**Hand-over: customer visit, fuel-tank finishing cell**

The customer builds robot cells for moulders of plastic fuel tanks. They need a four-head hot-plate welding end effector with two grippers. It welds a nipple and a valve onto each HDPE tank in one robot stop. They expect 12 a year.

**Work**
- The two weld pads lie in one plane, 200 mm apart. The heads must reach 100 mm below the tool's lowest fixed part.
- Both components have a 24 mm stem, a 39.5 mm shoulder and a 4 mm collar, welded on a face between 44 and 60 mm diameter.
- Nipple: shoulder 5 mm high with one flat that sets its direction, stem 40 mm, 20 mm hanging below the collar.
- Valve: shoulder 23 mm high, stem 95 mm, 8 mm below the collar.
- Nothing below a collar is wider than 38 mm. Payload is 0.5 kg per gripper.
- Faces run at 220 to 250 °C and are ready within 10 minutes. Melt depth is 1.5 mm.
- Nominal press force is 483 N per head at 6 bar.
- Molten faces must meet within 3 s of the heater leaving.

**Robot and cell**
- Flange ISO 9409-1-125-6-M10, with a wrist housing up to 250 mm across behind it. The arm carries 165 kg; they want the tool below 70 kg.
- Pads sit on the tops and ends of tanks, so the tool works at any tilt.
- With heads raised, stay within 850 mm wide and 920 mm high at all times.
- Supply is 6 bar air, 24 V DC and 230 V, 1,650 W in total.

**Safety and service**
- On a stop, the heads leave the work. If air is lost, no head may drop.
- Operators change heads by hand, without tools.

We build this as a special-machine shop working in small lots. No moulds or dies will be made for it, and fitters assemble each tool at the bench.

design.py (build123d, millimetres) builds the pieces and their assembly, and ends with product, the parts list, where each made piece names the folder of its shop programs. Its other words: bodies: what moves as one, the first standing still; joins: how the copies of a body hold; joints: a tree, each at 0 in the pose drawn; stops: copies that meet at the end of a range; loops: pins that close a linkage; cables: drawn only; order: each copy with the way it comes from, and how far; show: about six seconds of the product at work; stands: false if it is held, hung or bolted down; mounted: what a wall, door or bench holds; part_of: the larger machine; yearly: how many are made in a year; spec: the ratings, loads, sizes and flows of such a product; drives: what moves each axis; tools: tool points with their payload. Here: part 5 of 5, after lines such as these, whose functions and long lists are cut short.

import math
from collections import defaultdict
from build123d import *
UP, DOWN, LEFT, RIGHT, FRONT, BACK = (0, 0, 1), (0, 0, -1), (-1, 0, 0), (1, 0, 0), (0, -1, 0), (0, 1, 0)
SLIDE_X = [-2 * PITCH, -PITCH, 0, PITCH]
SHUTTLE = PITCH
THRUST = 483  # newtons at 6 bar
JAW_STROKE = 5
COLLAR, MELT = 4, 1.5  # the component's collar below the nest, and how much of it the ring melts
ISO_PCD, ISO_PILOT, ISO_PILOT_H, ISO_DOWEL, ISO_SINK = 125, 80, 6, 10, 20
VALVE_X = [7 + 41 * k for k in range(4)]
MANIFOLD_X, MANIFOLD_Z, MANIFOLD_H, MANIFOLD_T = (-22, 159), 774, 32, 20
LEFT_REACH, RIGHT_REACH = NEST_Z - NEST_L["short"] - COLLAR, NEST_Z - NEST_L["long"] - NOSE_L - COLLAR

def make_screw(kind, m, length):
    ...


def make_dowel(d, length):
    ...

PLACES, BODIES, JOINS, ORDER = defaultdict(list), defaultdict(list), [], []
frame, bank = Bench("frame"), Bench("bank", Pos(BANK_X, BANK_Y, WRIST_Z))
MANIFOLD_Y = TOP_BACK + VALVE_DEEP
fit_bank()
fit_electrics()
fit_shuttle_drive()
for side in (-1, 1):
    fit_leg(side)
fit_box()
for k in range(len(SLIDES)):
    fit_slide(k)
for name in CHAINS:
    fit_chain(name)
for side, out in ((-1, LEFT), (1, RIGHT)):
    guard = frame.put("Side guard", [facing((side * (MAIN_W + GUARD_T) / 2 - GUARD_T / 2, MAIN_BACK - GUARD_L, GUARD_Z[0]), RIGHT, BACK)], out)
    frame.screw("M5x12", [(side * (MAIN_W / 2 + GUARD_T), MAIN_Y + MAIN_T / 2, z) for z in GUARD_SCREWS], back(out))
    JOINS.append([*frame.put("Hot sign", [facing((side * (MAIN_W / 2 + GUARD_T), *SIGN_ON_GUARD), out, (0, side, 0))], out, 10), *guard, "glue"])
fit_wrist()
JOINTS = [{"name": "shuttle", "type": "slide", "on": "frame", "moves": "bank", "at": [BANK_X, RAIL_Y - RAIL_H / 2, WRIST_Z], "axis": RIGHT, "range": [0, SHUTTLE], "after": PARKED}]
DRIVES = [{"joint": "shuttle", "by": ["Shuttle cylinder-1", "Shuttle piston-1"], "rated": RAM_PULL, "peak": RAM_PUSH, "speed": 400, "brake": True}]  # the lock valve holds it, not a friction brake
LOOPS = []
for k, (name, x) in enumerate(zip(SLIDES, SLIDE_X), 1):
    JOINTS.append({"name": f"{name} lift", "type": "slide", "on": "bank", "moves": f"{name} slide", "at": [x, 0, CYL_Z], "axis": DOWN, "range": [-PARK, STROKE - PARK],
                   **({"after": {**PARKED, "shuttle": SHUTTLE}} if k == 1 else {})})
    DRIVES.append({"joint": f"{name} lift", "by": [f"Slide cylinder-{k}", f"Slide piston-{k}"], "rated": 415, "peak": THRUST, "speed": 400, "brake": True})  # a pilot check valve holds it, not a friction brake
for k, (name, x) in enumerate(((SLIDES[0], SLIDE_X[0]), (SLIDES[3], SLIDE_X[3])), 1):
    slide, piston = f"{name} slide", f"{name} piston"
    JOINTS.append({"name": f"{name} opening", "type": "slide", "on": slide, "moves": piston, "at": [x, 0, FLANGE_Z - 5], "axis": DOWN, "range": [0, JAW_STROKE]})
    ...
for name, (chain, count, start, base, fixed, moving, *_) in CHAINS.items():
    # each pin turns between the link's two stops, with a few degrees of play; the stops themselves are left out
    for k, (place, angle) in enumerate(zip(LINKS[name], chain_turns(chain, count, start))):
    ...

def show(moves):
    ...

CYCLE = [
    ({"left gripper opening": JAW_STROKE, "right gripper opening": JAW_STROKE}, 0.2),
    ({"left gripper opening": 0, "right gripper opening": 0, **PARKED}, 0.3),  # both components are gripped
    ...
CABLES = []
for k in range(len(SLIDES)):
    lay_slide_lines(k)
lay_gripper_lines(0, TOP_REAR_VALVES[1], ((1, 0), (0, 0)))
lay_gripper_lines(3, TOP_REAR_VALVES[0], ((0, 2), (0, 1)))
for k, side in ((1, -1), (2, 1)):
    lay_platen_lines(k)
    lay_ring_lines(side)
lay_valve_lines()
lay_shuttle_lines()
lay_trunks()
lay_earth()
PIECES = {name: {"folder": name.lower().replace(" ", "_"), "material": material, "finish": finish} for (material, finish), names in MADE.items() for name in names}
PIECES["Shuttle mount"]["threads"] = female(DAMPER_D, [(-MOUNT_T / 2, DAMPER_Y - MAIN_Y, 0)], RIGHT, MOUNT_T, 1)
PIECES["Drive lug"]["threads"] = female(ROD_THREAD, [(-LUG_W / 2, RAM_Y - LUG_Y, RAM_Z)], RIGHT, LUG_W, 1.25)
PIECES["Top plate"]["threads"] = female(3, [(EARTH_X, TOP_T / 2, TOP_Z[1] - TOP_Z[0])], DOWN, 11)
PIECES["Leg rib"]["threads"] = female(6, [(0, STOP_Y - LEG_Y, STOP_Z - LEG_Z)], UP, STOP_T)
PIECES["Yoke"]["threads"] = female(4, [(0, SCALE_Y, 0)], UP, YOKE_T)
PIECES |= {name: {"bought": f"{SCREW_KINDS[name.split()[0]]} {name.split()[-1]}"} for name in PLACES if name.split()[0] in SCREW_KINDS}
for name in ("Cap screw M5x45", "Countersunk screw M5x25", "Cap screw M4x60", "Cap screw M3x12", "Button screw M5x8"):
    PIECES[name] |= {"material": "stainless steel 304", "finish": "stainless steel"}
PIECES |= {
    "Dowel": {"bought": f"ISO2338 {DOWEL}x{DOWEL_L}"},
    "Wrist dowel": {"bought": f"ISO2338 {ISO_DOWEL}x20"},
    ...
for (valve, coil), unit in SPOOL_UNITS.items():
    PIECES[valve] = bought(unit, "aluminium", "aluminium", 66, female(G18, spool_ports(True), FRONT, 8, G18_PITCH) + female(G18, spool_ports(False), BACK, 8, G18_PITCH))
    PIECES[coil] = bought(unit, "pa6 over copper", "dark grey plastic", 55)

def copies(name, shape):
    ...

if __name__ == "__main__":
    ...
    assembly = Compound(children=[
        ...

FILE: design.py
        *copies("Wrist dowel", make_dowel(ISO_DOWEL, 20)),  # Wrist dowel
        *copies("Wrist screw", make_screw("ISO4762", 10, 25)),  # Wrist screw
        *copies("Cap screw M2.5x12", make_screw("ISO4762", 2.5, 12)),  # Cap screw M2.5x12
        *copies("Button screw M3x6", make_screw("ISO7380", 3, 6)),  # Button screw M3x6
        *copies("Cap screw M3x8", make_screw("ISO4762", 3, 8)),  # Cap screw M3x8
        *copies("Countersunk screw M3x10", make_screw("ISO10642", 3, 10)),  # Countersunk screw M3x10
        *copies("Cap screw M3x10", make_screw("ISO4762", 3, 10)),  # Cap screw M3x10
        *copies("Cap screw M3x12", make_screw("ISO4762", 3, 12)),  # Cap screw M3x12
        *copies("Cap screw M3x16", make_screw("ISO4762", 3, 16)),  # Cap screw M3x16
        *copies("Cap screw M3x22", make_screw("ISO4762", 3, 22)),  # Cap screw M3x22
        *copies("Cap screw M3x30", make_screw("ISO4762", 3, 30)),  # Cap screw M3x30
        *copies("Cap screw M4x10", make_screw("ISO4762", 4, 10)),  # Cap screw M4x10
        *copies("Cap screw M4x12", make_screw("ISO4762", 4, 12)),  # Cap screw M4x12
        *copies("Cap screw M4x16", make_screw("ISO4762", 4, 16)),  # Cap screw M4x16
        *copies("Cap screw M4x20", make_screw("ISO4762", 4, 20)),  # Cap screw M4x20
        *copies("Cap screw M4x30", make_screw("ISO4762", 4, 30)),  # Cap screw M4x30
        *copies("Cap screw M4x60", make_screw("ISO4762", 4, 60)),  # Cap screw M4x60
        *copies("Cap screw M4x70", make_screw("ISO4762", 4, 70)),  # Cap screw M4x70
        *copies("Button screw M5x8", make_screw("ISO7380", 5, 8)),  # Button screw M5x8
        *copies("Cap screw M5x10", make_screw("ISO4762", 5, 10)),  # Cap screw M5x10
        *copies("Cap screw M5x12", make_screw("ISO4762", 5, 12)),  # Cap screw M5x12
        *copies("Cap screw M5x16", make_screw("ISO4762", 5, 16)),  # Cap screw M5x16
        *copies("Countersunk screw M5x16", make_screw("ISO10642", 5, 16)),  # Countersunk screw M5x16
        *copies("Cap screw M5x20", make_screw("ISO4762", 5, 20)),  # Cap screw M5x20
        *copies("Countersunk screw M5x25", make_screw("ISO10642", 5, 25)),  # Countersunk screw M5x25
        *copies("Cap screw M5x25", make_screw("ISO4762", 5, 25)),  # Cap screw M5x25
        *copies("Cap screw M5x45", make_screw("ISO4762", 5, 45)),  # Cap screw M5x45
        *copies("Cap screw M6x10", make_screw("ISO4762", 6, 10)),  # Cap screw M6x10
        *copies("Cap screw M6x16", make_screw("ISO4762", 6, 16)),  # Cap screw M6x16
        *copies("Cap screw M6x20", make_screw("ISO4762", 6, 20)),  # Cap screw M6x20
        *copies("Countersunk screw M6x20", make_screw("ISO10642", 6, 20)),  # Countersunk screw M6x20
        *copies("Cap screw M6x25", make_screw("ISO4762", 6, 25)),  # Cap screw M6x25
        *copies("Cap screw M6x90", make_screw("ISO4762", 6, 90)),  # Cap screw M6x90
        *copies("Cap screw M8x25", make_screw("ISO4762", 8, 25)),  # Cap screw M8x25
        *copies("Cap screw M8x35", make_screw("ISO4762", 8, 35)),  # Cap screw M8x35
    ])

product = {
    "name": "Four-head hot-plate welding end effector with two grippers",
    "yearly": 12,
    "part_of": "six-axis industrial robot",
    "stands": False,
    "mounted": ["Wrist adapter-1"],
    "pieces": PIECES,
    "bodies": dict(BODIES),
    "joins": JOINS,
    "joints": JOINTS,
    "loops": LOOPS,
    "stops": [{"joint": "shuttle", "at": 0, "between": ["Drive lug-1", "Shock absorber-1"]}, {"joint": "shuttle", "at": SHUTTLE, "between": ["Drive lug-1", "Shock absorber-2"]}],
    "drives": DRIVES,
    "tools": [{"on": "Short nest-1", "at": [SLIDE_X[0], 0, LEFT_REACH + COLLAR], "payload_kg": 0.5}, {"on": "Long nest-1", "at": [SLIDE_X[3], 0, RIGHT_REACH + COLLAR], "payload_kg": 0.5}],
    "cables": CABLES,
    "order": ORDER,
    "show": show(CYCLE),
    "spec": {
        "grams": 55000,
        "volts": 230,
        "watts": 1650,
        "hot": {f"{piece}-{n}": 240 for piece in ("Tank platen", "Component ring") for n in (1, 2)} | {f"Band heater-{n}": 280 for n in (1, 2, 3, 4)},
        "flows": [{"of": "air", "bar": 6, "in": [MANIFOLD_X[0] + 10, MANIFOLD_Y + MANIFOLD_T / 2, MANIFOLD_Z], "out": [x, MANIFOLD_Y - 4, MANIFOLD_Z], "bore": 4} for x in VALVE_X[::3]],
        "mates": [["Wrist adapter-1", f"PCD {ISO_PCD}"]],
        "loads": [{"on": "Component ring-2", "newtons": THRUST, "way": DOWN}, {"on": "Tank platen-1", "newtons": THRUST, "way": UP}, {"on": "Long nest-1", "newtons": THRUST, "way": UP},
                  {"in": "Air manifold-1", "bar": 6}],
        "work": [{"drive": "left gripper opening", "by": "fluid", "out": "left gripper jaw 1", "travel": JAW_STROKE, "newtons": 70, "rated": 158}],
    },
}
